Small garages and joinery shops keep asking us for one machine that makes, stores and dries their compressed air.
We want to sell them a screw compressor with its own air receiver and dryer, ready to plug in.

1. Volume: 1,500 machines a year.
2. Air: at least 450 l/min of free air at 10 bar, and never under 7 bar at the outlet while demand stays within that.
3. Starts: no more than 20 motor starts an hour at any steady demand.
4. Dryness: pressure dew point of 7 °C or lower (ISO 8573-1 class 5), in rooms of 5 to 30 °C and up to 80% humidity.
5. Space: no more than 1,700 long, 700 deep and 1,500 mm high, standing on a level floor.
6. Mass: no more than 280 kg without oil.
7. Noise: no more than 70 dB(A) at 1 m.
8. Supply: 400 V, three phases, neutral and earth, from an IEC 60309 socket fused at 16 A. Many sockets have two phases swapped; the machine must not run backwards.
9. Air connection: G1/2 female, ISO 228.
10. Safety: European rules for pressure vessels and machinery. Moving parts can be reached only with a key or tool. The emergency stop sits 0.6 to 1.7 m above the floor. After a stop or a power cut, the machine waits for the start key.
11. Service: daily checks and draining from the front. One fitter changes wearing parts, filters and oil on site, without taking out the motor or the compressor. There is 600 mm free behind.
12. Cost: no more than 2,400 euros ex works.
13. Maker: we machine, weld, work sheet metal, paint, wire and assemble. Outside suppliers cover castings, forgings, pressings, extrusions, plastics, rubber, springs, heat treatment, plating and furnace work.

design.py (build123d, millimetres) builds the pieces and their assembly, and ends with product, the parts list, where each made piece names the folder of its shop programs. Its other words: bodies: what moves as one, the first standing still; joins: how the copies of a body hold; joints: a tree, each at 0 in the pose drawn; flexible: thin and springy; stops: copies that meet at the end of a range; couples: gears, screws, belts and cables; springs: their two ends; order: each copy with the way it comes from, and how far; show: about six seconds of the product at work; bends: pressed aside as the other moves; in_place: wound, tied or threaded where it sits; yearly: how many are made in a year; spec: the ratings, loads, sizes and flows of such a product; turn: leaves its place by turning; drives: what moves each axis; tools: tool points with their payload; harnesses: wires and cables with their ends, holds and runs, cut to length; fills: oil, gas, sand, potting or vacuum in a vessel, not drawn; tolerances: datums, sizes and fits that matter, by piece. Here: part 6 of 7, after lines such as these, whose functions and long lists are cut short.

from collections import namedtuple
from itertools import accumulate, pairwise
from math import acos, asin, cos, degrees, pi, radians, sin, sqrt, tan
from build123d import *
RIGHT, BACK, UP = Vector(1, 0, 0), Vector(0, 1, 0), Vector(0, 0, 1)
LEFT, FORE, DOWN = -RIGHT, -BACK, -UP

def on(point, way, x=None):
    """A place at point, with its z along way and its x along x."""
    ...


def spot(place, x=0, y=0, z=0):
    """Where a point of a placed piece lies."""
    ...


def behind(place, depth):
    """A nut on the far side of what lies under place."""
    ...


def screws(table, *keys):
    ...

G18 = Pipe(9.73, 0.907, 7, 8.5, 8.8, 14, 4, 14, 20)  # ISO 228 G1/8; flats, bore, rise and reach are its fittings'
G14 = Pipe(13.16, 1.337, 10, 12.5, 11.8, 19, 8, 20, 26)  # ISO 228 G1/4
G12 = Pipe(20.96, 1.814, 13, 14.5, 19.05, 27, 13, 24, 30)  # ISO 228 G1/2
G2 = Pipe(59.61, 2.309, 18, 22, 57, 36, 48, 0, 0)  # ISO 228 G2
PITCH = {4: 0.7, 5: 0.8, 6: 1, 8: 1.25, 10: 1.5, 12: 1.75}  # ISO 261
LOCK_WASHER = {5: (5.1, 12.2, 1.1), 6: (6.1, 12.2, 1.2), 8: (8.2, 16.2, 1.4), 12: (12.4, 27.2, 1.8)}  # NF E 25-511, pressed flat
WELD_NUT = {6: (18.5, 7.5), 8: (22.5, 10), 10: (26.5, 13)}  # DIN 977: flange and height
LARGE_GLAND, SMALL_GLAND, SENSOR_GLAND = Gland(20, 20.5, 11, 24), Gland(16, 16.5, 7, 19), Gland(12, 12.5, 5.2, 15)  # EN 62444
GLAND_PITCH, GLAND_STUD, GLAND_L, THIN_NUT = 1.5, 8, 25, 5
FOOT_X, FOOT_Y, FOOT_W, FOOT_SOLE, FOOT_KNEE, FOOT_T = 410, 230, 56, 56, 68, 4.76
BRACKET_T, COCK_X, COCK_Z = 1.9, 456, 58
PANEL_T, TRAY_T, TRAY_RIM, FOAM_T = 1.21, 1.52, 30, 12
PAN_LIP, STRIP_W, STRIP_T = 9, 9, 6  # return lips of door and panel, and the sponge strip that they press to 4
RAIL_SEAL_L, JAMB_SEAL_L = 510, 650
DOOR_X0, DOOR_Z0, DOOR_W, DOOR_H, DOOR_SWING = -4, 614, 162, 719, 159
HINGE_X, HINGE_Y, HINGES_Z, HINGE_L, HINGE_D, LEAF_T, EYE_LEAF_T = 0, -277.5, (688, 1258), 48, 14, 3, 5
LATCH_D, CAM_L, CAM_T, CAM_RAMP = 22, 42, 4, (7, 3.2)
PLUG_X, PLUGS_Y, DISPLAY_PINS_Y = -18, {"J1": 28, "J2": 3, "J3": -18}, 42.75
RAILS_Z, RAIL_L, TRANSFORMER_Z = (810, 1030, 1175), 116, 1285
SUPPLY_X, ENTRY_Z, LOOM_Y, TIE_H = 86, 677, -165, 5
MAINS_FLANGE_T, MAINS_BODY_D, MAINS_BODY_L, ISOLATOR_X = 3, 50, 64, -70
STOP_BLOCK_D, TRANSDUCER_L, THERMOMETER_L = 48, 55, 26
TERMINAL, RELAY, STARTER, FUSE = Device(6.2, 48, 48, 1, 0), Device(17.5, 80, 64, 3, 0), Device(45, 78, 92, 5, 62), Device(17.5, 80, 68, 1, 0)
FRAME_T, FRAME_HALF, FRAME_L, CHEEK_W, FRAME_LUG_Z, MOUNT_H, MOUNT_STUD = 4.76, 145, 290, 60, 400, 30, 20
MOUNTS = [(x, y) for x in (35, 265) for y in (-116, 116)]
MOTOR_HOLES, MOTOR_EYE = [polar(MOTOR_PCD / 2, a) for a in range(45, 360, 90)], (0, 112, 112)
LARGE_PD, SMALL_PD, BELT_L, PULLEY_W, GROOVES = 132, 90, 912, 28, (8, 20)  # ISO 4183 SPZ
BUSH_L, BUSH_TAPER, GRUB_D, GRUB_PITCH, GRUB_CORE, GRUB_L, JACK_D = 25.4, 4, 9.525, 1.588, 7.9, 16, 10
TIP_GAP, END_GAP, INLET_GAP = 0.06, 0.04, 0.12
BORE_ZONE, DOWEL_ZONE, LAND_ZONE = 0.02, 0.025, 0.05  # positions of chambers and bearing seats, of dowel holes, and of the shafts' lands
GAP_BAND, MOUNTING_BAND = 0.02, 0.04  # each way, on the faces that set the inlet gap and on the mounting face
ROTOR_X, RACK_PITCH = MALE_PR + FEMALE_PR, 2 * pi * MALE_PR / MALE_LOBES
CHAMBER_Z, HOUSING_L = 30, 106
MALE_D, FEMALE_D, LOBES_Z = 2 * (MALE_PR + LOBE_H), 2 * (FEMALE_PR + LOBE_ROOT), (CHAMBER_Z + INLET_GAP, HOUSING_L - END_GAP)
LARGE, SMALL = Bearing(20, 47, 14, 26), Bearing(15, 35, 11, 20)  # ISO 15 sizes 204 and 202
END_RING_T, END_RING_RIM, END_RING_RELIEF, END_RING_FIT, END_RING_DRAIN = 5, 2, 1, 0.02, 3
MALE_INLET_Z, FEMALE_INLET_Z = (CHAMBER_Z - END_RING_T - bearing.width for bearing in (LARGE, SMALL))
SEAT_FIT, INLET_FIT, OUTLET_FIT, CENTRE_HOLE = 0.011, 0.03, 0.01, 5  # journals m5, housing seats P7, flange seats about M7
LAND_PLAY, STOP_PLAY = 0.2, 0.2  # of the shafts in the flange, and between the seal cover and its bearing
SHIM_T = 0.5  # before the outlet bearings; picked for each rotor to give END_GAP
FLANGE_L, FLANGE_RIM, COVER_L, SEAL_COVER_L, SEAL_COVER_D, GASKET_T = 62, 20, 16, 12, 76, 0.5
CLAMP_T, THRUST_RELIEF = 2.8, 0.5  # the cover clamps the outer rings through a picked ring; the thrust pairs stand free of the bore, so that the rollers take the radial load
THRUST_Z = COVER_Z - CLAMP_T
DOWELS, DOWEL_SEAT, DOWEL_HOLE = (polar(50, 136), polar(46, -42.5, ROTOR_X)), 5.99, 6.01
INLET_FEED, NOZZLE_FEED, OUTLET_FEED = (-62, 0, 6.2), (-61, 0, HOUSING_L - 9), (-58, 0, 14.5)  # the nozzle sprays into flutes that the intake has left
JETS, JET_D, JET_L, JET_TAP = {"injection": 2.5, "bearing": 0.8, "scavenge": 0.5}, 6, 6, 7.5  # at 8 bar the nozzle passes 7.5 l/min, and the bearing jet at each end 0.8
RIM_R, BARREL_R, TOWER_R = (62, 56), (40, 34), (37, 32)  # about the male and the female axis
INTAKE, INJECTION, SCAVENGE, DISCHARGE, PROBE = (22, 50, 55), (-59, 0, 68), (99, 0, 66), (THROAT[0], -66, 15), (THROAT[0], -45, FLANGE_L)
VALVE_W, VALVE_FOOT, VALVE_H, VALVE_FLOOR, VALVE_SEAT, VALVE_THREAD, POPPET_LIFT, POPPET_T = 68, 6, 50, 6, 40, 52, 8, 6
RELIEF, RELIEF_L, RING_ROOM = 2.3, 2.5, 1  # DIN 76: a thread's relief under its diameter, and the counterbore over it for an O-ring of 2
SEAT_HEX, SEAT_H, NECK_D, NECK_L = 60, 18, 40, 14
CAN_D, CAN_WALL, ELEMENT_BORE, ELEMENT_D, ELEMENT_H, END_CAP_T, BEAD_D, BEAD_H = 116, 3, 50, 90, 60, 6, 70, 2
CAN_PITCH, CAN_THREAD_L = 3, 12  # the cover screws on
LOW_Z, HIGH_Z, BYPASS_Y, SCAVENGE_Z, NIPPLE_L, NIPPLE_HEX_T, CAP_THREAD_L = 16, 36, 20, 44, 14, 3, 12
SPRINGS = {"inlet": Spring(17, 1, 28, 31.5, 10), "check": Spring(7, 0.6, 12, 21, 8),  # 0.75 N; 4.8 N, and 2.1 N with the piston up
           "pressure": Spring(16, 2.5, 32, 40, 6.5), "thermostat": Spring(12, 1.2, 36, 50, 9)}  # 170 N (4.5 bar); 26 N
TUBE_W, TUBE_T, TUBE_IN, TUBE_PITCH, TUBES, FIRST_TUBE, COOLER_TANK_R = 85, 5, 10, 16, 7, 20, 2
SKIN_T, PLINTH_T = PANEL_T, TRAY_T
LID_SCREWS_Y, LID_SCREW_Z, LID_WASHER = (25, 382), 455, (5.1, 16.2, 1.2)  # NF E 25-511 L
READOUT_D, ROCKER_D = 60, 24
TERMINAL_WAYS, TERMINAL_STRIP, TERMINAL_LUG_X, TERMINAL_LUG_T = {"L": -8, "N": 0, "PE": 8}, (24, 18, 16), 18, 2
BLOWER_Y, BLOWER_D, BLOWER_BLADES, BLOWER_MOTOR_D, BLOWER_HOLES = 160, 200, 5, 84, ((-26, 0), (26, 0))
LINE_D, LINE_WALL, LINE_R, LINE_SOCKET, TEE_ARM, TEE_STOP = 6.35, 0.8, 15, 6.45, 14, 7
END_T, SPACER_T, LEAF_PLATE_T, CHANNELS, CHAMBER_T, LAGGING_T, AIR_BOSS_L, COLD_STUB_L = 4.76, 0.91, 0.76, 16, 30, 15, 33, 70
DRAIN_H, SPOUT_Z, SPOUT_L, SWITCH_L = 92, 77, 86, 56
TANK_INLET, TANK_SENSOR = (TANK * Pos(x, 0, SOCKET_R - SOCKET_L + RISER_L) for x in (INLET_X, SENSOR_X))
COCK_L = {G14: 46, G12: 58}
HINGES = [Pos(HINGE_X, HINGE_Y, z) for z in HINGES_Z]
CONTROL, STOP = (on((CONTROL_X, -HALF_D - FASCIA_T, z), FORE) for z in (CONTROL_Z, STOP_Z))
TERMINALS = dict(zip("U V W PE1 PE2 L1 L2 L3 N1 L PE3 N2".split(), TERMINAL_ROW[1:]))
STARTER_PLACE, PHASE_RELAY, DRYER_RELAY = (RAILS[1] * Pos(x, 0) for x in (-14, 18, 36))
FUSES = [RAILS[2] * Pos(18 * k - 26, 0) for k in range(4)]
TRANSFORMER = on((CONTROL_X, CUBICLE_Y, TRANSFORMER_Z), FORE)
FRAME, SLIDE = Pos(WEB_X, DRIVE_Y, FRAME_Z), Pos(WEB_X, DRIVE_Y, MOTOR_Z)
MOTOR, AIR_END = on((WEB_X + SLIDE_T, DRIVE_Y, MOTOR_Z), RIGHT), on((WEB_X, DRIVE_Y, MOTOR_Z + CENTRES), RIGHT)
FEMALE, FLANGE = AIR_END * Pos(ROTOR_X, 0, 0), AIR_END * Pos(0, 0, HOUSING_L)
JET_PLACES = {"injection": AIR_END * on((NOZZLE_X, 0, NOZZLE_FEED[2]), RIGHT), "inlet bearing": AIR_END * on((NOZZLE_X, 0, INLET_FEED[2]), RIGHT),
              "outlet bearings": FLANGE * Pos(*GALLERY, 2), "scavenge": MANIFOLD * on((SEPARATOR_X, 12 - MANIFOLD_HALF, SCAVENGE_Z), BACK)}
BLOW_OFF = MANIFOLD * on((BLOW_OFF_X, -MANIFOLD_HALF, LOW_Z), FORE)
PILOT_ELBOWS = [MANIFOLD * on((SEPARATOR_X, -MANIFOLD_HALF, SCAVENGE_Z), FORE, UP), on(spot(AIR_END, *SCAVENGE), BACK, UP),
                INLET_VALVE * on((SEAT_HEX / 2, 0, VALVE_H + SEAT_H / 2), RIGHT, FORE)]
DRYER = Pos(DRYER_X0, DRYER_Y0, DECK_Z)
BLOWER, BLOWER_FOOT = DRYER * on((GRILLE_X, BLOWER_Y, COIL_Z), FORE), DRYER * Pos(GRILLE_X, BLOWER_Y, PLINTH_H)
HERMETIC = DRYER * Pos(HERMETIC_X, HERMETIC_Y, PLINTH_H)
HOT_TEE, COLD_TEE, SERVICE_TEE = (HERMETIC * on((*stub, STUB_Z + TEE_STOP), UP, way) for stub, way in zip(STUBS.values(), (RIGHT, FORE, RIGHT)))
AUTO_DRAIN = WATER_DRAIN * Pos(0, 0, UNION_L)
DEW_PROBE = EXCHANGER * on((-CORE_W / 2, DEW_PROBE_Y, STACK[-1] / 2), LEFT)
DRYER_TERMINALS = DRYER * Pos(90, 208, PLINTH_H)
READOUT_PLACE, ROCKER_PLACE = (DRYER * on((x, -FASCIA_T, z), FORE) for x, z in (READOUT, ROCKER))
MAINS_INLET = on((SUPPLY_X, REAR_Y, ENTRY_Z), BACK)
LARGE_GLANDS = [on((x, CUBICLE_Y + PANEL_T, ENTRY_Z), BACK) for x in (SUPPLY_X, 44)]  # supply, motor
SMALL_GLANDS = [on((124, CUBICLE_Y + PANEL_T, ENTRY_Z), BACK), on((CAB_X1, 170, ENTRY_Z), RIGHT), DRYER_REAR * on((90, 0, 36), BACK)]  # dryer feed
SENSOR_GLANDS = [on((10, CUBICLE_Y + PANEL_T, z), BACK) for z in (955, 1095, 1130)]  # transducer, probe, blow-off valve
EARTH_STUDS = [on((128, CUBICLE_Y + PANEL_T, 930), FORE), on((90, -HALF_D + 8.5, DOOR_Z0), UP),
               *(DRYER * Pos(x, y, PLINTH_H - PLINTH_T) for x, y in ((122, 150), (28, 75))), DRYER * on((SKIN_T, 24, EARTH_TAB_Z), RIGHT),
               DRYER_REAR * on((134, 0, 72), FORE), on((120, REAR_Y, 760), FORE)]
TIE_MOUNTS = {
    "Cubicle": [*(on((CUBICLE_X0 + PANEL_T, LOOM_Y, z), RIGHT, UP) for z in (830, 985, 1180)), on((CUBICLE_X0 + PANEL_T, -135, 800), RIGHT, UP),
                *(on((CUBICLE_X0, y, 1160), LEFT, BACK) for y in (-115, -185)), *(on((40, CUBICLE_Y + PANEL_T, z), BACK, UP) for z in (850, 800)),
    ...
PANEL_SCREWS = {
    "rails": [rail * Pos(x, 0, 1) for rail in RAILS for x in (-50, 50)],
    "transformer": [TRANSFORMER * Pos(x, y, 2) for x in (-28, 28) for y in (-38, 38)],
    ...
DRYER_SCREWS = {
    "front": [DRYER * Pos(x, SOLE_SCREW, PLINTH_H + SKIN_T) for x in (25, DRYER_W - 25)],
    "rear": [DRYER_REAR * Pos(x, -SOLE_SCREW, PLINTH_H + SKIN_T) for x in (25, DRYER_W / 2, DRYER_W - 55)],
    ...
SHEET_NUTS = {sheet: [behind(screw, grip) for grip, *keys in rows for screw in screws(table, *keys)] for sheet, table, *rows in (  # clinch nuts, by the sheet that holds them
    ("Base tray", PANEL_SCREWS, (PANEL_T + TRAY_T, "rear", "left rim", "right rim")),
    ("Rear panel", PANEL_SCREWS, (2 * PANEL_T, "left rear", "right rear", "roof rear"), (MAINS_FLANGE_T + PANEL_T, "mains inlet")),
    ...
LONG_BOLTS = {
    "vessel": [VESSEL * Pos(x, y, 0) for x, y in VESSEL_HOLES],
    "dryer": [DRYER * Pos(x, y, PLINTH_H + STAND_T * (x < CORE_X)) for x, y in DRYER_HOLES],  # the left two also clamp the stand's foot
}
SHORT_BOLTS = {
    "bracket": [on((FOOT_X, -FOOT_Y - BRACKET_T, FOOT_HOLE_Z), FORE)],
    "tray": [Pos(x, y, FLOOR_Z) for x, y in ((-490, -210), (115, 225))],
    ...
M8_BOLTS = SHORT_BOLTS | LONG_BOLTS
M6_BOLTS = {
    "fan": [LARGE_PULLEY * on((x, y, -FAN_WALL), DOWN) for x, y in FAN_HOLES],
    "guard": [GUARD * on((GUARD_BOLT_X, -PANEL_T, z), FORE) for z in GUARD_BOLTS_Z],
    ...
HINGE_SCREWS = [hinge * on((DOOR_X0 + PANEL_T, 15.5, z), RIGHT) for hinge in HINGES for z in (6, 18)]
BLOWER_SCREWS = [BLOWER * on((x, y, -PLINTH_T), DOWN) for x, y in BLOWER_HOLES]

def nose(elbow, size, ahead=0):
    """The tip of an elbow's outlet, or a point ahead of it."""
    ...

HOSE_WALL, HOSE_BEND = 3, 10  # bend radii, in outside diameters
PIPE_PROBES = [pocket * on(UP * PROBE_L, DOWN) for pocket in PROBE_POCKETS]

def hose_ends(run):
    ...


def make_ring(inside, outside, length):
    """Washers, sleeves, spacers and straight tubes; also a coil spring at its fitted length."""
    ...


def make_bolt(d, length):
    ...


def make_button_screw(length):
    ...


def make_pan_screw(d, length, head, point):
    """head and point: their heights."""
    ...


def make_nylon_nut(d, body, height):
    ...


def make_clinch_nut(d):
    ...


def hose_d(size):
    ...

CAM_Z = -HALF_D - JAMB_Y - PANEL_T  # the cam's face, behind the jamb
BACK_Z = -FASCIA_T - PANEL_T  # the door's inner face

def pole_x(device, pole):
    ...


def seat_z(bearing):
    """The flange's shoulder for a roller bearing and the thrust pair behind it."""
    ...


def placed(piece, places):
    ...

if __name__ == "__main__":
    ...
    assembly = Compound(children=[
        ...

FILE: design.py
        *placed(make_pan_screw(5, 10, 3.7, 0.8), screws(DRYER_SCREWS)),  # Dryer screw
        *placed(make_ring(*LID_WASHER), [behind(screw, 0) for screw in screws(DRYER_SCREWS, "lid left", "lid right")]),  # Lid washer
        *placed(make_clinch_nut(5), screws(SHEET_NUTS)),  # Sheet nut
        *placed(make_ring(*LOCK_WASHER[8]), screws(M8_BOLTS)),  # Washer M8
        *placed(make_bolt(8, 20), [seat * Pos(0, 0, LOCK_WASHER[8][2]) for seat in screws(SHORT_BOLTS)]),  # Bolt M8
        *placed(make_bolt(8, 30), [seat * Pos(0, 0, LOCK_WASHER[8][2]) for seat in screws(LONG_BOLTS)]),  # Long bolt M8
        *placed(make_nylon_nut(8, 6.8, 9.2), [*(FRAME * Pos(x, y, FRAME_T) for x, y in MOUNTS), behind(M8_BOLTS["bracket"][0], BRACKET_T + FOOT_T)]),  # Nut M8
        *placed(make_ring(*LOCK_WASHER[6]), screws(M6_BOLTS)),  # Washer M6
        *placed(make_bolt(6, 16), [seat * Pos(0, 0, LOCK_WASHER[6][2]) for seat in screws(M6_BOLTS)]),  # Bolt M6
        *placed(make_button_screw(6), HINGE_SCREWS),  # Hinge screw
        *placed(make_button_screw(8), BLOWER_SCREWS),  # Fan motor screw
    ])


# ---------------------------------------------------------------- product
BLACK, GREY, BLUE, SKY = "#1c1a1b paint", "#aeb1b6 paint", "#0078c1 paint", "#3c94dc paint"
DARK, ZINC, STEEL, ALU, BRASS, COPPER, INOX = "#3c4046 paint", "zinc steel", "steel", "aluminium", "brass", "copper", "stainless steel"
PLASTIC, RUBBER = "black plastic", "black rubber"
S235, P355, DC01, DX51D, IRON = "mild steel S235", "pressure vessel steel P355", "steel DC01", "galvanised steel DX51D", "cast iron"
AL6061, C360, SS304, NBR, FKM = "aluminium 6061-T6", "brass C360", "stainless steel 304", "rubber NBR", "rubber FKM"


def thread(male, d, pitch, z0, z1, place=Location()):
    return {"male": male, "d": d, "pitch": pitch, "from": spot(place, z=z0), "to": spot(place, z=z1)}


def stud(size):
    return thread(True, size.d, size.pitch, 0, -size.stud)


def nipple_threads(size):
    return [thread(True, size.d, size.pitch, -RELIEF_L, -NIPPLE_L), thread(True, size.d, size.pitch, NIPPLE_HEX_T + RELIEF_L, NIPPLE_HEX_T + NIPPLE_L)]


def outlet(size, male):
    return thread(male, size.d, size.pitch, size.reach, size.reach - (11 if male else size.depth), on((0, 0, size.rise), RIGHT))


def made(material, finish, *names, threads=()):
    return {name: {"folder": name.lower().replace(" ", "_").replace("-", "_"), "material": material, "finish": finish, **({"threads": threads} if threads else {})} for name in names}


def bought(what, material=None, finish=None, grams=None, *threads):
    return {key: value for key, value in {"bought": what, "material": material, "finish": finish, "grams": grams, "threads": threads}.items() if value}


def bought_hose(run, size, grams, r=None):
    length = round(FilletPolyline(*run, radius=r or HOSE_BEND * hose_d(size)).length, -1)
    return bought(f"wire-braid hose EN 857 1SC, bore {size.bore}, {length:.0f} long, with swivel nuts, 100 bar 125 C", NBR, RUBBER, grams,
                  *(thread(False, size.d, size.pitch, -10, 0, end) for end in hose_ends(run)))


def bought_cock(body, lever, size, what, grams):
    female = thread(False, size.d, size.pitch, COCK_L[size], COCK_L[size] - size.depth)
    return {body: bought(what, BRASS, BRASS, grams, stud(size), female), lever: bought(what, BRASS, "#b3261e paint", grams // 4)}


def bought_gland(name, size):
    return {f"{name} gland": bought(f"cable gland M{size.d}", "PA6", PLASTIC, None, thread(True, size.d, GLAND_PITCH, 0, -GLAND_STUD)),
            f"{name} gland nut": bought(f"gland lock nut M{size.d}", "PA6", PLASTIC, None, thread(False, size.d, GLAND_PITCH, 0, THIN_NUT))}


def bought_lagging(d, wall, length):
    return bought(f"closed-cell foam pipe insulation, bore {d}, wall {wall}, {length} long", "foam", "dark grey foam")


def weld_nut(d, finish):
    return bought(f"flanged weld nut DIN 977 M{d}", S235, finish, None, thread(False, d, PITCH[d], 0, WELD_NUT[d][1]))


def lock_washer(d):
    return bought(f"serrated conical lock washer NF E 25-511 for M{d}", STEEL, ZINC)

def jet_thread(own, name):
    return thread(False, JET_D, PITCH[JET_D], 0, JET_TAP, own.inverse() * JET_PLACES[name])


def round_fit(d, z, size, zone=None, x=0, y=0):
    """A bore or journal along z; its band lies on the size as drawn."""
    return {"at": (x, y - d / 2, z), "size": size, **({"position": zone} if zone else {})}


def face_fit(band, r, z, x=0):
    return {"at": (x, r, z), "place": band}


def toleranced(datums, *features):
    return {"datums": [datum["at"] for datum in datums], "features": [*datums[1:], *features]}


def housing_tolerances():
    """From the joint face and the two chambers. JS7 on the seats as drawn is P7 on the bearings' size."""
    chambers = [round_fit(d + 2 * TIP_GAP, INTAKE[2], "H7", BORE_ZONE, x) for d, x in ((MALE_D, 0), (FEMALE_D, ROTOR_X))]
    return toleranced([{"at": (0, RIM_R[1], HOUSING_L)}, *chambers],
                      *(round_fit(size.outside - INLET_FIT, CHAMBER_Z - size.width, "JS7", BORE_ZONE, x) for size, x in ((LARGE, 0), (SMALL, ROTOR_X))),
                      *(round_fit(DOWEL_SEAT, HOUSING_L - 4, "H7", DOWEL_ZONE, *dowel) for dowel in DOWELS),
                      face_fit(GAP_BAND, MALE_D / 2 - 2, CHAMBER_Z), face_fit(GAP_BAND, SMALL.outside / 2 - 1, FEMALE_INLET_Z, ROTOR_X), face_fit(MOUNTING_BAND, SEAL_COVER_D / 2, 0))


def flange_tolerances():
    """From the joint face and the two roller bearings' seats."""
    axes = ((LARGE, 0), (SMALL, ROTOR_X))
    seats = [round_fit(size.outside - OUTLET_FIT, seat_z(size) + size.width / 2, "JS7", BORE_ZONE, x) for size, x in axes]
    return toleranced([{"at": (0, RIM_R[1], 0)}, *seats], *(round_fit(size.shoulder + LAND_PLAY, OUTLET_FEED[2] / 2, "H9", LAND_ZONE, x) for size, x in axes),
                      *(round_fit(DOWEL_HOLE, FLANGE_RIM / 2, "H7", DOWEL_ZONE, *dowel) for dowel in DOWELS))


def rotor_tolerances(size, inlet_z):
    """From the lobes' outlet end and the two journals."""
    journals = [round_fit(size.bore + SEAT_FIT, z, "js5") for z in (THRUST_Z - size.width, inlet_z + size.width / 2)]
    return toleranced([{"at": (0, size.shoulder / 2 + 1, LOBES_Z[1])}, *journals],
                      round_fit(size.shoulder, HOUSING_L + OUTLET_FEED[2] / 2, "h8"), face_fit(GAP_BAND, size.shoulder / 2 + 1, LOBES_Z[0]))


def end_ring_tolerances(size):
    rim = (size.outside - END_RING_RIM) / 2
    return toleranced([{"at": (0, rim, 0)}, round_fit(size.outside + END_RING_FIT, END_RING_T / 2, "h6")], face_fit(GAP_BAND, rim, END_RING_T))


def bearing(name, what):
    return {f"{name} {ring} ring": bought(what, "bearing steel 100Cr6", STEEL) for ring in ("inner", "outer")}


def copies(piece, last, first=1):
    return [f"{piece}-{k}" for k in range(first, last + 1)]


def ones(*pieces):
    """A piece's bare name stands for its first copy."""
    return [piece if piece[0] == "@" or piece.rpartition("-")[2].isdigit() else f"{piece}-1" for piece in pieces]


def join(kind, first, *others):
    return [[*ones(first, other), kind] for other in others]


def pairs(kind, first, second, count):
    return [[a, b, kind] for a, b in zip(copies(first, count), copies(second, count))]


def put(way, travel, *pieces):
    return {"put": ones(*pieces), "from": way, "travel": travel}


def in_turn(way, travel, *pieces):
    return [put(way, travel, piece) for piece in pieces]


def group(name, first, *steps):
    return {"group": name, "steps": [{"put": ones(first)}, *steps]}


def way_of(place):
    return Plane(place).z_dir


def fit(piece, places, travel=25, first=1):
    """A step for each copy, along its own axis."""
    return [put(way_of(place), travel, f"{piece}-{k}") for k, place in enumerate(places, first)]


def carry(piece, *path):
    return {"put": ones(piece), "path": path}


def fasten(table, pieces, *keys):
    """Steps for the screws of these rows of a table, with their washers."""
    ends = dict(zip(table, accumulate(len(row) for row in table.values())))
    return [step for key in keys for piece in pieces for step in fit(piece, table[key], 22, ends[key] - len(table[key]) + 1)]


def panel_screws(*keys):
    return fasten(PANEL_SCREWS, ["Panel screw"], *keys)


def dryer_screws(*keys):
    return fasten(DRYER_SCREWS, ["Dryer screw"], *keys)


def sheet_nuts(sheet):
    return [{**step, "travel": 8} for step in fasten(SHEET_NUTS, ["Sheet nut"], sheet)]


def bolts_m8(key):
    table, bolt = (LONG_BOLTS, "Long bolt M8") if key in LONG_BOLTS else (SHORT_BOLTS, "Bolt M8")
    return fasten(M8_BOLTS, ["Washer M8"], key) + fasten(table, [bolt], key)


def floor_bolts(key):
    """Bolts in the tray, which come in over its front or rear rim."""
    return [carry(*step["put"], UP * 70, (BACK if seat.position.Y > 0 else FORE) * 110) for step, seat in zip(bolts_m8(key), 2 * M8_BOLTS[key])]


def bolts_m6(*keys):
    return fasten(M6_BOLTS, ["Washer M6", "Bolt M6"], *keys)


def earth_stud(number, travel=20):
    way = way_of(EARTH_STUDS[number - 1])
    return [put(-way, 20, f"Earth stud-{number}"), *in_turn(way, travel, f"Earth lock washer-{number}", f"Earth nut-{number}")]


def joint(name, kind, carrier, place, way=None, span=None, **more):
    return {"name": name, "type": kind, "on": carrier, "moves": name, "at": place.position, "axis": way or way_of(place), **({"range": span} if span else {}), **more}


def spring(copy, name, place, lower, upper):
    return {"copy": copy, "from": [lower, place.position], "to": [upper, spot(place, z=SPRINGS[name].fitted)]}


def plate_pack(k):
    frames, plates = copies("Channel frame", CHANNELS * (k + 1), CHANNELS * k + 1), copies("Parting plate", (CHANNELS - 1) * (k + 1), (CHANNELS - 1) * k + 1)
    return [*(layer for pair in zip(frames, plates) for layer in pair), frames[-1]]


LAYERS = ["Precooler end plate-1", *plate_pack(0), "Precooler end plate-2", "Water separator-1", "Evaporator end plate-1", *plate_pack(1), "Evaporator end plate-2"]
MATRIX = ["Cooler side-1", *(layer for pair in zip(copies("Cooler fin", TUBES), copies("Cooler tube", TUBES)) for layer in pair), f"Cooler fin-{TUBES + 1}", "Cooler side-2"]
MOTOR_NAME, FAN_NAME = "three-phase motor IEC 112M B5, 4 kW 400 V 50 Hz 2900 rpm, service factor 1.15, IP55", "axial fan 200 with shaded-pole motor 230 V 10 W"
LATCH_NAME, HINGE_NAME, STOP_NAME = "quarter-turn latch M22, double-bit key", "screw-on pin hinge 48", "emergency stop switch 22, latching, 2 NC, 230 V 6 A"
INLET_NAME = "mains appliance inlet IEC 60309, 3P+N+E, 400 V 16 A, with phase inverter and lockable main switch"
ELEMENT_NAME = f"pleated paper air filter element {ELEMENT_D} x {ELEMENT_BORE} x {ELEMENT_H} with PU foam end caps"
UNION_NAME = "swivel connector, stud G1/4 and union nut G3/8, with captive FKM seal"
ROCKER_NAME, WAX_NAME = "rocker switch 22 x 30, two poles, 250 V 16 A", "wax thermostat element 71 C, stroke 10, stem M8x1"

# ---------------------------------------------------------------- wiring
# Supplies and loads
#   400 V 3~ N PE, 16 A, fused at the wall: mains inlet with its main switch, which leaves the whole cubicle dead, Large gland-1, terminals L1, L2, L3, N1, PE2 (5G2.5)
#   motor, 400 V 8.6 A at 10 bar: motor starter (contactor and overload relay), terminals U, V, W, PE1, Large gland-2, terminal box (4G1.5)
#   phase relay, 400 V 10 mA: L1, L2 and L3 ahead of the contactor
#   control, 24 V 1.6 A: fuses 2 and 3 (1 A), transformer, fuse 1 (2 A), J1 of the controller board, in a loop behind the door
#   contactor coil, 24 V 0.3 A: emergency stop, phase relay, overload contact, the temperature probe's bimetal cut-out (J2), relay K1 of the board
#   dryer contactor's coil, 24 V 0.1 A: the same stop circuit, relay K3 of the board, J3; once that circuit has opened or the supply has failed, K1 to K3 stay open until the start key is pressed
#   blow-off valve, 24 V 0.25 A: relay K2, J3; pressure transducer, 4 to 20 mA, and temperature probe: J2; all through the sensor glands
#   dryer, 230 V 1.4 A: fuse 4 (6 A), dryer contactor, terminals L, N2, PE3, small glands (3G1), terminal strip, rocker switch, dryer controller, low-pressure switch, compressor, fan, drain
#   the dryer's probes, 5 V 1 mA: dew point, condenser outlet (switches the fan) and hot gas (alarm), to the dryer controller
#   earth: wires to studs on cubicle, door, rear panel and the dryer's base, front and rear, and to both motors, the refrigerant compressor and the drain; 0 V, by the transformer's link
#   the other covers are bonded by their serrated screws, washers and latch nuts; platform and receiver by the cubicle's bolts
def wire_end(copy, by, point, out, **more):
    return {"on": ones(copy)[0], "by": by, "at": point, "out": out, **more}


def ends_in_row(copy, by, out, pins):
    """Single ends side by side; pins gives each one's point."""
    return wire_end(copy, by, sum(pins.values(), Vector()) / len(pins), out, pins=pins)


def entry(place, device, way, pole=0):
    """Where a wire enters switchgear, from above or below."""
    return spot(place, pole_x(device, pole), device.height / 2 if way == UP else -device.height / 2 - device.below, device.depth / 2)


def terminals(way, *names):
    earth = names[0].startswith("PE")
    number = [name for name in TERMINALS if name.startswith("PE") == earth].index(names[0]) + 1
    return ends_in_row(f"{'Earth terminal' if earth else 'Terminal'}-{number}", "ferrule", way, {name: entry(TERMINALS[name], TERMINAL, way) for name in names})


def relay(piece, place, way, *names):
    return ends_in_row(piece, "ferrule", way, {name: entry(place, RELAY, way, pole) for pole, name in enumerate(names) if name})


def starter(way, first, *names):
    return ends_in_row("Motor starter", "ferrule", way, {name: entry(STARTER_PLACE, STARTER, way, pole) for pole, name in enumerate(names, first)})


def fuses(way, *numbers):
    return ends_in_row(f"Fuse holder-{numbers[0]}", "ferrule", way, {str(k): entry(FUSES[k - 1], FUSE, way) for k in numbers})


def windings(*xs):
    return ends_in_row("Transformer", "ferrule", DOWN, {str(k): spot(TRANSFORMER, x, -10, 69) for k, x in enumerate(xs, 1)})


def dryer_terminals(way):
    _, depth, height = TERMINAL_STRIP
    return ends_in_row("Terminal strip", "ferrule", way, {name: spot(DRYER_TERMINALS, x, way.Y * depth / 2, height / 2) for name, x in TERMINAL_WAYS.items()})


def ring(number, sheet, out):
    return wire_end(f"Earth stud-{number}", "ring M6", spot(EARTH_STUDS[number - 1], z=sheet), out, row=way_of(EARTH_STUDS[number - 1]))


def in_gland(piece, places, number):
    return {"by": f"{piece} gland-{number}", "at": spot(places[number - 1], z=(GLAND_L - GLAND_STUD) / 2), "along": way_of(places[number - 1])}


def tie(key, number, bundle):
    mount = TIE_MOUNTS[key][number - 1]
    return {"tie": tie_mounts(key)[number - 1], "at": spot(mount, z=TIE_H + bundle / 2), "along": Plane(mount).x_dir}


def fork(point, along):
    return {"at": point, "along": along}


def tie_mounts(key):
    return [step["put"][0] for step in fasten(TIE_MOUNTS, ["Tie mount"], key)]


def probe_inputs(first, *xs):
    return ends_in_row("Dryer controller", "ferrule", BACK, {str(pin): spot(READOUT_PLACE, x, 9, -READOUT_D) for pin, x in enumerate(xs, first)})


def probe_cable(probe, net, pin):
    return {"kind": "2x0.25 cable", "d": 3.5, "from": probe, "to": "control", "cores": [[net, "1", str(pin), "brown", 0.001], [f"{net}0", "2", str(pin + 1), "white", 0.001]]}


def sensor_cable(kind, unit, plug, pin, amps):
    """amps: the current of each net, in the order of the pins."""
    cores = [[net, str(k + 1), str(pin + k), colour, amps[net]] for k, (net, colour) in enumerate(zip(amps, ("brown", "blue", "black", "white")))]
    return {"kind": kind, "d": 5, "from": unit, "to": plug, "cores": cores}


def pilot_tube(name, start, number, length, *points):
    finish = wire_end(f"Pilot elbow-{number}", "fitting", nose(PILOT_ELBOWS[number - 1], G18), Plane(PILOT_ELBOWS[number - 1]).x_dir)
    return {"name": name, "after": "Cooler return hose-1", "ends": {"a": start, "b": finish}, "runs": [["a", length, *points, "b"]],
            "cables": [{"kind": "PTFE hose 6x4", "d": 6, "from": "a", "to": "b"}]}


PHASES = (("L1", "U", "brown"), ("L2", "V", "black"), ("L3", "W", "grey"))
POWER_WIRE, EARTH_WIRE, CONTROL_WIRE = "2.5 mm2 black 600 V", "2.5 mm2 green-yellow flex", "0.5 mm2 red flex"
LIVE_WIRE, NEUTRAL_WIRE, BONDING_WIRE = (f"0.75 mm2 {colour} 600 V" for colour in ("brown", "blue", "green-yellow"))
HARNESSES = [
    {"name": "Supply cable", "after": "@rear panel",
     "ends": {"inlet": wire_end("Mains inlet", "lead", spot(MAINS_INLET, z=-MAINS_BODY_L), FORE), "x": terminals(DOWN, "L2", "L1", "L3", "N1", "PE2"), "stud": ring(7, PANEL_T, DOWN)},
     "holds": {"g": in_gland("Large", LARGE_GLANDS, 1)},
     "runs": [["inlet", 305, "g", 145, (84, -150, 715), "x"], ["inlet", 135, (105, 200, 715), "stud"]],
     "wires": [["PE", "inlet.5", "stud.1", EARTH_WIRE]],
     "cables": [{"kind": "5x2.5 cable", "d": 10.6, "from": "inlet", "to": "x",
                 "cores": [*([line, str(k), line, colour, 10.1] for k, (line, _, colour) in enumerate(PHASES, 1)), ["N", "4", "N1", "blue", 1.4], ["PE", "5", "PE2", "green-yellow", 0]]}]},
    {"name": "Motor cable", "after": "@cubicle",
     "ends": {"x": terminals(DOWN, "V", "U", "W", "PE1"), "motor": wire_end("Motor case", "lead", spot(MOTOR, 0, 130, 262), RIGHT)},
     "holds": {"g": in_gland("Large", LARGE_GLANDS, 2)},
     "runs": [["x", 145, (48, -150, 715), "g", 395, (38, -25, 725), (40, 50, 860), (10, 80, 925), "motor"]],
     "cables": [{"kind": "4x1.5 rubber cable", "d": 10.4, "from": "x", "to": "motor",
                 "cores": [*([out, out, str(k), colour, 8.6] for k, (_, out, colour) in enumerate(PHASES, 1)), ["PE", "PE1", "4", "green-yellow", 0]]}]},
    {"name": "Starter outlet", "after": "@cubicle",
     "ends": {"k": starter(DOWN, 2, "U", "V", "W"), "x": terminals(UP, "V", "U", "W")}, "runs": [["k", 95, "x"]],
     "wires": [[out, f"k.{out}", f"x.{out}", POWER_WIRE, 8.6] for _, out, _ in PHASES]},
    {"name": "Power loom", "after": "@cubicle",
     "ends": {"x": terminals(UP, "L2", "L1", "L3", "PE2"), "dryer": terminals(UP, "L"), "stud": ring(1, PANEL_T, DOWN), "k": starter(UP, 2, "L1", "L2", "L3"), "f": fuses(DOWN, 3, 2, 4),
              "phase": relay("Phase relay", PHASE_RELAY, UP, "L1", "L2", "L3"), "relay": relay("Dryer contactor", DRYER_RELAY, UP, "1", None, "2"), "fused": fuses(UP, 4)},
     "holds": {"y1": fork((105, -135, 880), RIGHT + UP), "y2": fork((128, -150, 1102), LEFT), **{f"t{k}": tie("Cubicle", k + 8, d) for k, d in enumerate((9, 9, 3), 1)}},
     "runs": [["x", 53, "y1"], ["dryer", 46, "y1"], ["y1", 61, "stud"], ["y1", 110, "t1", 80, "t2", 65, "y2", 75, "k"], ["y2", 62, "f"], ["y2", 53, "phase"], ["y2", 40, "relay"],
              ["y2", 90, "t3", 120, (125, -138, 1245), "fused"]],
     "wires": [*([line, f"x.{line}", f"k.{line}", POWER_WIRE, 10.1] for line, _, _ in PHASES), ["PE", "x.PE2", "stud.1", EARTH_WIRE],
               *([line, f"k.{line}", f"f.{k}", POWER_WIRE, amps] for line, k, amps in (("L1", 2, 0.1), ("L2", 3, 0.1), ("L3", 4, 1.4))),
               *([line, f"f.{k}", f"phase.{line}", POWER_WIRE, 0.01] for k, (line, _, _) in enumerate(PHASES, 2)),
               ["1L", "fused.4", "relay.1", LIVE_WIRE, 1.4], ["L", "relay.2", "dryer.L", LIVE_WIRE, 1.4]]},
    {"name": "Fused loom", "after": "@cubicle",
     "ends": {"f": fuses(UP, 2, 3), "primary": windings(12, 21)}, "runs": [["f", 72, "primary"]],
     "wires": [["2L1", "f.2", "primary.1", LIVE_WIRE, 0.1], ["2L2", "f.3", "primary.2", LIVE_WIRE, 0.1]]},
    {"name": "Secondary link", "after": "@cubicle",
     "ends": {"secondary": windings(-12), "f": fuses(UP, 1)}, "runs": [["secondary", 70, "f"]], "wires": [["24V0", "secondary.1", "f.1", CONTROL_WIRE, 0.9]]},
    {"name": "Neutral link", "after": "@cubicle",
     "ends": {"a": terminals(UP, "N1"), "b": terminals(UP, "N2")}, "runs": [["a", 42, (104, -116, 850), "b"]], "wires": [["N", "a.N1", "b.N2", NEUTRAL_WIRE, 1.4]]},
    {"name": "Door earth", "after": "@door",
     "ends": {"x": terminals(UP, "PE1"), "stud": ring(2, PANEL_T, LEFT)}, "holds": {"t": tie("Cubicle", 4, 4), "d": tie("Door", 3, 4)},
     "runs": [["x", 135, (40, -148, 870), "t"], {"via": ["t", 340, (12, -160, 690), (35, -230, 715), "d"], "cover": "sleeve"}, ["d", 70, "stud"]],
     "wires": [["PE", "x.PE1", "stud.1", EARTH_WIRE]]},
    {"name": "Control loom", "after": "Air filter cover-1",
     "ends": {**{ref: {"board": "Controller board-1", "ref": ref, "fitted_in_place": True} for ref in PLUGS_Y},
              "stop": wire_end("Stop contact block", "ferrule", spot(STOP, z=BACK_Z - STOP_BLOCK_D), BACK, row=RIGHT, pitch=10),
              "trip": starter(DOWN, 0, "95", "96"), "coil": starter(UP, 0, "A1", "A2"), "f": fuses(DOWN, 1), "secondary": windings(-21),
              "phase": relay("Phase relay", PHASE_RELAY, DOWN, "14", None, "11"), "relay": relay("Dryer contactor", DRYER_RELAY, DOWN, "A1", None, "A2"),
              "pressure": wire_end("Pressure transducer", "M12 4", spot(TANK_SENSOR, z=TRANSDUCER_L), UP, fitted_in_place=True),
              "probe": wire_end("Temperature probe", "lead", spot(FLANGE * Pos(PROBE), z=THERMOMETER_L), RIGHT),
              "valve": wire_end("Blow-off valve", "screw", spot(BLOW_OFF, 0, 48, 20), UP)},
     "holds": {"y1": fork((45, -205, 1135), UP), "d1": tie("Door", 1, 12), "d2": tie("Door", 2, 12), "t1": tie("Cubicle", 1, 12), "y2": fork((4, LOOM_Y, 892), UP), "t2": tie("Cubicle", 2, 10),
               "y3": fork((4, LOOM_Y, 1045), UP), "y4": fork((88, -180, 915), RIGHT + UP), "t3": tie("Cubicle", 3, 2.5), **{f"t{k}": tie("Cubicle", k + 1, 5) for k in (4, 5, 6, 7)},
               **{f"g{k}": in_gland("Sensor", SENSOR_GLANDS, k) for k in (1, 2, 3)}},
     "runs": [*([ref, length, "y1"] for ref, length in zip(PLUGS_Y, (120, 100, 74))), ["y1", 80, (65, -198, 1095), "stop"], ["y1", 130, "d1", 105, "d2"],
              {"via": ["d2", 285, (24, -215, 765), "t1"], "cover": "spiral"}, ["t1", 63, "y2", 95, "t2", 61, "y3", 140, "t3", 115, "secondary"],
              ["y2", 65, "trip"], ["y2", 100, (45, -185, 898), "y4", 90, "phase"], ["y4", 95, "relay"], ["y3", 100, (28, -155, 1095), "coil"], ["y3", 110, "f"],
              ["y2", 105, "g1", 147, "t6", 50.5, "t7", 135, "pressure"], ["y3", 100, "g2", 320, (5, 30, 1090), (-60, 103, 1042), "probe"],
              ["y3", 130, "g3", 135, (-5, -50, 1145), "t4", 71, "t5", 138, (-55, -218, 1145), "valve"]],
     "wires": [["24V", "f.1", "J1.1", CONTROL_WIRE, 0.9], ["0V", "secondary.1", "J1.2", CONTROL_WIRE, 0.9], ["0V", "J1.2", "coil.A2", CONTROL_WIRE, 0.4],
               ["24V", "J1.5", "stop.1", CONTROL_WIRE, 0.7], ["STOP", "stop.2", "phase.11", CONTROL_WIRE, 0.7], ["DRYER", "J3.3", "relay.A1", CONTROL_WIRE, 0.1],
               ["0V", "coil.A2", "relay.A2", CONTROL_WIRE, 0.1], ["PHASED", "phase.14", "trip.95", CONTROL_WIRE, 0.7], ["CHAIN", "trip.96", "J1.3", CONTROL_WIRE, 0.7],
               ["COIL", "J1.4", "coil.A1", CONTROL_WIRE, 0.3]],
     "cables": [sensor_cable("2x0.34 screened cable", "pressure", "J2", 1, {"RAW": 0.02, "LOOP": 0.02}),
                sensor_cable("4x0.34 screened cable", "probe", "J2", 3, {"TEMP": 0.002, "0V": 0.002, "CHAIN": 0.7, "SAFE": 0.7}),
                sensor_cable("2x0.5 cable", "valve", "J3", 1, {"VALVE": 0.25, "0V": 0.25})]},
    {"name": "Dryer cable", "after": "Air pipe-1",
     "ends": {"x": terminals(DOWN, "L", "PE3", "N2"), "feed": dryer_terminals(BACK)},
     "holds": {**{f"g{k}": in_gland("Small", SMALL_GLANDS, k) for k in (1, 2, 3)}, "t": tie("Dryer base", 1, 7)},
     "runs": [["x", 145, (116, -140, 712), "g1", 305, (142, 0, ENTRY_Z), (118, 130, ENTRY_Z), "g2", 155, (270, 162, 656), "g3", 91, "t", 60, "feed"]],
     "cables": [{"kind": "3x1 cable", "d": 6.8, "from": "x", "to": "feed", "cores": [["L", "L", "L", "brown", 1.4], ["N", "N2", "N", "blue", 1.4], ["PE", "PE3", "PE", "green-yellow", 0]]}]},
    {"name": "Dryer loom", "after": "Air pipe-1",
     "ends": {"feed": dryer_terminals(FORE), "stud": ring(3, PLINTH_T, LEFT), "rear": ring(6, SKIN_T, DOWN),
              "switch": ends_in_row("Dryer switch", "spade 4.8", BACK, {str(k): spot(ROCKER_PLACE, x, y, -ROCKER_D) for k, (x, y) in enumerate(((-5, -8), (-5, 8), (5, -8), (5, 8)), 1)}),
              "control": wire_end("Dryer controller", "ferrule", spot(READOUT_PLACE, z=-READOUT_D), BACK, row=RIGHT, pitch=5),
              "compressor": wire_end("Refrigerant compressor", "spade 4.8", spot(HERMETIC, -108, 0, 78), LEFT, row=BACK, pitch=10),
              "fan": wire_end("Condenser fan motor", "lead", spot(BLOWER, -BLOWER_MOTOR_D / 2, 0, 28), LEFT), "drain": wire_end("Condensate drain", "ferrule", spot(AUTO_DRAIN, 10, 0, DRAIN_H), DOWN, row=RIGHT, pitch=5),
              "low": wire_end("Low-pressure switch", "lead", spot(SERVICE_TEE, z=TEE_STOP + SWITCH_L), UP)},
     "holds": {"t1": tie("Dryer base", 4, 8), "y1": fork(spot(DRYER, 81, 158, 21), FORE), "t2": tie("Dryer base", 2, 8), "t3": tie("Dryer base", 3, 6),
               "y2": fork(spot(DRYER, 58, 95, 180), UP), "y3": fork(spot(DRYER, 75, 100, 320), UP), **{f"c{k}": tie("Condenser frame", k, d) for k, d in enumerate((8, 8, 4.5, 4.5), 1)}},
     "runs": [["feed", 40, "y1"], {"via": ["y1", 32, "t2", 85, "c1", 106, "y2", 47, "c2", 105, "y3", 140, spot(DRYER, 110, 105, 395), "control"], "cover": "ties"},
              ["y1", 35, "stud"], ["compressor", 120, spot(DRYER, 118, 262, 50), "t1", 85, "y1"], ["rear", 85, "t3", 85, "t1"], ["fan", 105, "y2"], ["y3", 95, "switch"],
              ["drain", 170, spot(DRYER, 85, 325, 70), "t3"],  # with slack to draw the drain out through the rear
              ["low", 315, spot(DRYER, 295, 265, 335), spot(DRYER, 295, 90, 290), "c4", 91, "c3", 135, spot(DRYER, 95, 85, 280), "y3"]],
     "wires": [["L", "feed.L", "switch.1", "1 mm2 brown", 1.4], ["N", "feed.N", "switch.3", "1 mm2 blue", 1.4], ["PE", "feed.PE", "stud.1", "1 mm2 green-yellow"],
               ["2L", "switch.2", "control.1", LIVE_WIRE, 1.4], ["2N", "switch.4", "control.2", NEUTRAL_WIRE, 1.4],
               ["COOL", "control.3", "low.1", LIVE_WIRE, 1.2], ["RUN", "low.2", "compressor.1", LIVE_WIRE, 1.2], ["2N", "control.4", "compressor.2", NEUTRAL_WIRE, 1.2],
               ["FAN", "control.5", "fan.1", LIVE_WIRE, 0.2], ["2N", "control.6", "fan.2", NEUTRAL_WIRE, 0.2],
               ["2L", "control.7", "drain.1", LIVE_WIRE, 0.01], ["2N", "control.8", "drain.2", NEUTRAL_WIRE, 0.01],
               ["PE", "stud.1", "compressor.3", BONDING_WIRE], ["PE", "compressor.3", "fan.3", BONDING_WIRE],
               ["PE", "feed.PE", "rear.1", "1 mm2 green-yellow"], ["PE", "rear.1", "drain.3", BONDING_WIRE]]},
    {"name": "Front earth", "after": "Air pipe-1",
     "ends": {"base": ring(4, PLINTH_T, FORE), "front": ring(5, SKIN_T, DOWN)}, "runs": [["base", 105, "front"]], "wires": [["PE", "base.1", "front.1", EARTH_WIRE]]},
    {"name": "Probe lead", "after": "Air pipe-1",
     "ends": {"probe": wire_end("Dew-point probe", "lead", spot(DEW_PROBE, z=THERMOMETER_L), LEFT), "control": probe_inputs(9, -30, -25)},
     "runs": [["probe", 295, spot(DRYER, 20, 245, 325), spot(DRYER, 70, 150, 405), "control"]],
     "cables": [probe_cable("probe", "DEW", 9)]},
    {"name": "Pipe probe leads", "after": "Air pipe-1",
     "ends": {**{name: wire_end(f"Pipe probe-{k}", "lead", probe.position, -way_of(probe)) for k, (name, probe) in enumerate(zip(("liquid", "gas"), PIPE_PROBES), 1)},
              "control": probe_inputs(11, 15, 20, 25, 30)},
     "holds": {"y": fork(spot(DRYER, 330, 45, 270), LEFT + FORE), "t1": tie("Condenser frame", 5, 7), "t2": tie("Condenser frame", 6, 7), "t3": tie("Dryer front", 1, 7)},
     "runs": [["liquid", 148, "y"], ["gas", 140, "y"], ["y", 56, "t1", 67, "t2", 135, "t3", 148, spot(DRYER, 180, 80, 420), "control"]],
     "cables": [probe_cable("liquid", "COND", 11), probe_cable("gas", "HOT", 13)]},
    pilot_tube("Scavenge tube", wire_end("Pilot elbow", "fitting", nose(PILOT_ELBOWS[0], G18), UP), 2, 585, (-150, -210, 1140), (-183, -150, 1165), (-183, 120, 1160), (-235, 180, 1150)),
    pilot_tube("Blow-off tube", wire_end("Blow-off valve", "fitting", spot(BLOW_OFF, 22, 0, 20), RIGHT), 3, 490, (-25, -205, 1060), (-28, -120, 1110), (-120, -30, 1170), (-222, 30, 1186)),
]

product = {
    "name": "Tank-mounted screw compressor with dryer",
    "yearly": 1500,
    "pieces": {
        # receiver and platform; here and below, a pipe thread without a ring of its own takes thread sealant, which is left off
        **made(P355, BLACK, "Tank shell", "Tank head"),
        **made(S235, STEEL, "Backing ring"),
        **made(S235, BLACK, "Inspection boss", "Large socket", "Small socket", "Inlet socket", "Transducer socket", "Foot", "Saddle", "Platform"),
        **made(DX51D, ZINC, "Drain bracket"),
        **made(COPPER, COPPER, "Air pipe"),
        "Inspection plug": bought("collar plug DIN 910 G2", STEEL, ZINC, None, stud(G2)),
        "Plug seal": bought("sealing ring DIN 7603 A 60 x 68", COPPER, COPPER),
        "Weld nut": weld_nut(8, BLACK),
        **bought_cock("Drain valve", "Drain lever", G14, "ball valve G1/4 with butterfly handle, 30 bar", 100),
        "Hose tail": bought("hose tail G1/4 x 10", BRASS, BRASS, None, thread(False, G14.d, G14.pitch, 0, 9)),
        "Drain elbow": bought("compression elbow G1/4 x 10", BRASS, "nickel", None, stud(G14)),
        "Drain connector": bought("compression connector G1/4 x 10", BRASS, "nickel", None, stud(G14)),
        "Drain tube": bought("braided PU hose 10 x 6.5, 20 bar, 600 long", "TPU", "#e4e4df plastic"),
        "Street elbow": bought("street elbow G1/2", BRASS, BRASS, None, stud(G12), outlet(G12, False)),
        "Safety valve": bought("safety valve G1/2, 11 bar", BRASS, BRASS, 140, stud(G12)),
        "Pressure gauge": bought("pressure gauge 63, G1/4 at the back, 16 bar", STEEL, INOX, 130, stud(G14)),
        "Pipe elbow": bought("compression elbow G1/2 x 15", BRASS, BRASS, None, stud(G12)),
        # cabinet
        **made(DC01, GREY, "Left side", "Right side", "Rear panel", "Roof", "Door"),
        **made(DC01, BLUE, "Front panel"),
        **made(DX51D, ZINC, "Base tray", "Top rail", "Cubicle", "Door frame", "Fan duct", "Duct hatch", "Pulley cover", "Belt guard", "Rear belt guard"),
        **made("foam", "dark grey foam", "Front foam", "Rear foam", "Side foam", "Roof foam", "Duct foam"),
        **{name: bought(f"self-adhesive EPDM sponge strip {STRIP_W} x {STRIP_T}, {length} long", "foam", RUBBER)
           for name, length in (("Door seal", 2 * (DOOR_W + DOOR_H)), ("Rail seal", RAIL_SEAL_L), ("Jamb seal", JAMB_SEAL_L))},
        "Hinge pin leaf": bought(HINGE_NAME, STEEL, ZINC),
        "Hinge eye leaf": bought(HINGE_NAME, STEEL, ZINC, None, *(thread(False, 4, 0.7, -PANEL_T, -PANEL_T - EYE_LEAF_T, HINGES[0].inverse() * p) for p in HINGE_SCREWS[:2])),
        "Latch housing": bought(LATCH_NAME, "zinc", "chrome", None, thread(True, LATCH_D, 1.5, 0, -18)),
        "Latch insert": bought(LATCH_NAME, "zinc", "chrome", None, thread(False, 5, 0.8, CAM_Z - 3.5, CAM_Z + 8)),
        "Latch nut": bought("thin nut M22x1.5 with earthing teeth", STEEL, ZINC, None, thread(False, LATCH_D, 1.5, 0, THIN_NUT)),
        "Latch cam": bought("flat latch cam 42 with lead-in, square 8", STEEL, ZINC),
        "Cam washer": lock_washer(5), "Cam screw": bought("ISO4762 M5x10"),
        # controls
        **made("PC", "#55595e plastic", "Door fascia"),
        **made("PC-ABS V0", "#c9cbcc plastic", "Controller bezel", "Controller back"),
        **made("acrylic", "#1e2324 plastic", "Controller lens"),
        **made("silicone", "#3a3f42 rubber", "Keypad"),
        "Contact pill": bought("conductive carbon contact pill 5 x 0.5", "silicone", RUBBER),
        **made("FR4", "green plastic", "Controller board"),
        "Display": bought("LCD module 52 x 56, serial, 5 V", "glass", "#2a3330 plastic", 30),
        "Controller screw": bought("TAPPING 2.9x13"),
        "Stop legend disc": bought("emergency stop legend disc, yellow", "ABS", "#e8cf1c plastic"),
        "Stop collar": bought(STOP_NAME, "PA6", "#e8cf1c plastic", None, thread(True, 22, 1, -2, -22)),
        "Stop button": bought(STOP_NAME, "PA6", "#d2302c plastic"),
        "Stop contact block": bought("contact block 2 NC with threaded mounting ring, 230 V 6 A", "PA6", PLASTIC, 40, thread(False, 22, 1, 0, -8)),
        "DIN rail": bought(f"DIN rail 35 x 7.5, {RAIL_L} long", STEEL, ZINC),
        "Terminal": bought("feed-through screw terminal block 4 mm2 for DIN rail, 800 V 32 A", "PA6", "grey plastic", 9),
        "Earth terminal": bought("earth terminal block 4 mm2 for DIN rail", "PA6", "#7fb52a plastic", 13),
        "End bracket": bought("snap-on end bracket for DIN rail", "PA6", "grey plastic", 4),
        "Phase relay": bought("phase-sequence and phase-loss relay for DIN rail, 400 V, contact 5 A", "PA6", "grey plastic", 80),
        "Dryer contactor": bought("installation contactor for DIN rail, 1 NO, 250 V 20 A, coil 24 V", "PA6", "grey plastic", 120),
        "Motor starter": bought("contactor 4 kW 400 V, coil 24 V, with overload relay 7 to 10 A", "PA6", "dark grey plastic", 450),
        "Fuse holder": bought("rail fuse holder with fuse 10 x 38, 500 V", "PA6", "white plastic", 60),
        "Transformer": bought("control transformer 400 V to 24 V, 40 VA, with an earthing link on 0 V", STEEL, DARK, 1100),
        "Mains inlet": bought(INLET_NAME, "PA6", "#c0281e plastic", 380), "Isolator knob": bought(INLET_NAME, "PA6", PLASTIC),

        **bought_gland("Large", LARGE_GLAND), **bought_gland("Small", SMALL_GLAND), **bought_gland("Sensor", SENSOR_GLAND),
        "Tie mount": bought("adhesive cable tie mount 19 x 19", "PA6", "white plastic"),
        "Earth stud": bought("STUD M6x16"),
        "Earth lock washer": bought("toothed lock washer DIN 6798 A 6.4", STEEL, ZINC),
        "Earth nut": bought("ISO4032 M6"),
        # drive
        **made(S235, DARK, "Drive frame", "Front runner", "Rear runner", "Motor slide"),
        "Guard nut": weld_nut(6, DARK), "Slide nut": weld_nut(10, DARK),
        **made(IRON, "blackened steel", "Motor pulley", "Rotor pulley"),
        **made("PA6-GF30", PLASTIC, "Cooling fan"),
        "Fan sleeve": bought("compression limiter 6.6 x 8.5 x 4", STEEL, ZINC),
        "Rubber mount": bought("rubber-metal mount 40 x 30, two studs M8 x 20", STEEL, RUBBER, 95, thread(True, 8, 1.25, 0, -MOUNT_STUD), thread(True, 8, 1.25, MOUNT_H, MOUNT_H + MOUNT_STUD)),
        "Motor case": bought(MOTOR_NAME, STEEL, "#5b6770 paint", 22000, thread(False, 8, PITCH[8], 0, -16, on(MOTOR_EYE, BACK))),
        "Eye bolt": bought("lifting eye bolt DIN 580 M8", STEEL, ZINC, None, thread(True, 8, PITCH[8], 0, -13)),
        "Motor shaft": bought(MOTOR_NAME, STEEL, STEEL, 8000),
        "Motor washer": lock_washer(12), "Motor bolt": bought("ISO4017 M12x40"), **made(S235, ZINC, "Motor nut plate"),
        "Tension washer": bought("ISO7089 M10"), "Tension bolt": bought("ISO4017 M10x120"), "Tension nut": bought("ISO4035 M10"),
        "Motor key": bought("parallel key DIN 6885 8 x 7 x 50", STEEL, STEEL),
        "Rotor key": bought("parallel key DIN 6885 6 x 6 x 22", STEEL, STEEL),
        "Motor taper bush": bought("taper bush 1610, bore 28", IRON, STEEL),
        "Rotor taper bush": bought("taper bush 1210, bore 19", IRON, STEEL),
        "Bush screw": bought("set screw 3/8 BSW x 5/8", STEEL, "blackened steel", None, thread(True, GRUB_D, GRUB_PITCH, 0, -GRUB_L)),
        "Belt": bought(f"V-belt XPZ {BELT_L}", "rubber CR", RUBBER),
        # air end
        **made(IRON, DARK, "Rotor housing", threads=[jet_thread(AIR_END, name) for name in ("injection", "inlet bearing")]),
        **made(IRON, DARK, "Discharge flange", threads=[jet_thread(FLANGE, "outlet bearings")]),
        **made(IRON, DARK, "Outlet cover", "Seal cover"),
        **made("steel C45", STEEL, "Male rotor", "Female rotor"), **made(IRON, STEEL, "Male end ring", "Female end ring"),
        **made(FKM, RUBBER, "Outlet gasket", "Seal gasket", "Manifold gasket"),
        **bearing("Male roller", "cylindrical roller bearing NU204 C3"), **bearing("Female roller", "cylindrical roller bearing NU202 C3"),
        **bearing("Male thrust", "angular-contact ball bearing 7204, for pairing with light preload"),
        **bearing("Female thrust", "angular-contact ball bearing 7202, for pairing with light preload"),
        **{f"{name} clamp ring": bought(f"ground spacer ring {size.outside - 7} x {size.outside} x {CLAMP_T}, in steps of 0.02", STEEL, STEEL) for name, size in (("Male", LARGE), ("Female", SMALL))},
        **{f"{name} shim": bought(f"shim ring {size.bore} x {size.shoulder} x {SHIM_T}, in steps of 0.01", STEEL, STEEL) for name, size in (("Male", LARGE), ("Female", SMALL))},
        "Male lock nut": bought("lock nut KMK 4, M20x1, with locking insert", STEEL, STEEL, None, thread(False, 20, 1, 0, 6)),
        "Female lock nut": bought("lock nut KMK 2, M15x1, with locking insert", STEEL, STEEL, None, thread(False, 15, 1, 0, 5)),
        "Shaft sleeve": bought("hardened inner ring IR 20 x 25 x 26.5", "bearing steel 100Cr6", STEEL),
        "Circlip": {**bought("circlip DIN 471 20 x 1.2", "spring steel", "blackened steel"), "flexible": True},
        "Shaft seal": bought("pressure shaft seal 25 x 40 x 7, FKM, 10 bar at rest", FKM, RUBBER),
        "Flange O-ring": bought("O-ring 97 x 2.5, FKM", FKM, RUBBER),
        **{f"{name} O-ring": bought(f"ORING {size}", FKM) for name, size in (("Gallery", "12x1.5"), ("Inlet", "46x2"), ("Piston", "18.5x2"), ("Seat", "49x2"),
                                                                             ("Pressure cap", "27x2"), ("Thermostat", "21x2"))},
        "Dowel": bought("ISO2338 6x16"), "Gallery plug": bought("ISO4026 M8x8 with sealing patch", SS304, INOX),
        "Flange screw": bought("ISO4762 M8x35 with locking patch"), "Cover screw": bought("ISO4762 M6x25 with locking patch"),
        "Seal cover screw": bought("ISO4762 M5x20 with locking patch"), "Inlet valve screw": bought("ISO4762 M6x16 with locking patch"),
        "Temperature probe": bought("temperature sensor Pt1000 with a separate bimetal cut-out, NC, 120 C, 48 V 3 A, G1/8", BRASS, BRASS, None, stud(G18)),
        **made("aluminium A380", ALU, "Inlet valve body", threads=[thread(False, VALVE_THREAD, 1.5, VALVE_H - RELIEF_L, VALVE_SEAT)]),
        **made(AL6061, ALU, "Inlet valve seat", threads=[thread(True, VALVE_THREAD, 1.5, -RELIEF_L, VALVE_SEAT - VALVE_H), thread(True, NECK_D, 1.5, SEAT_H + RELIEF_L, SEAT_H + NECK_L)]),
        **made("acetal (POM)", "white plastic", "Inlet poppet"), **made(FKM, RUBBER, "Inlet seal"),
        **made("spring steel", STEEL, "Thermostat spring"), **made(SS304, INOX, "Inlet spring", "Check spring", "Pressure valve spring"),
        **made("PP", PLASTIC, "Air filter base", threads=[thread(False, NECK_D, 1.5, -NECK_L - CAN_WALL, -CAN_WALL - 1), thread(True, CAN_D, CAN_PITCH, 1, CAN_THREAD_L - 1)]),
        **made("PP", PLASTIC, "Air filter cover", threads=[thread(False, CAN_D, CAN_PITCH, 1, CAN_THREAD_L)]),
        "Air filter element": bought(ELEMENT_NAME, "card", "#e3c98a paint", 55), "Air filter end cap": bought(ELEMENT_NAME, "foam", RUBBER, 10),
        # oil circuit
        **made(S235, BLACK, "Vessel base", "Vessel shell", "Vessel lid", "Sight socket"), **made(S235, STEEL, "Vessel backing ring", "Vessel baffle", "Dip tube"),
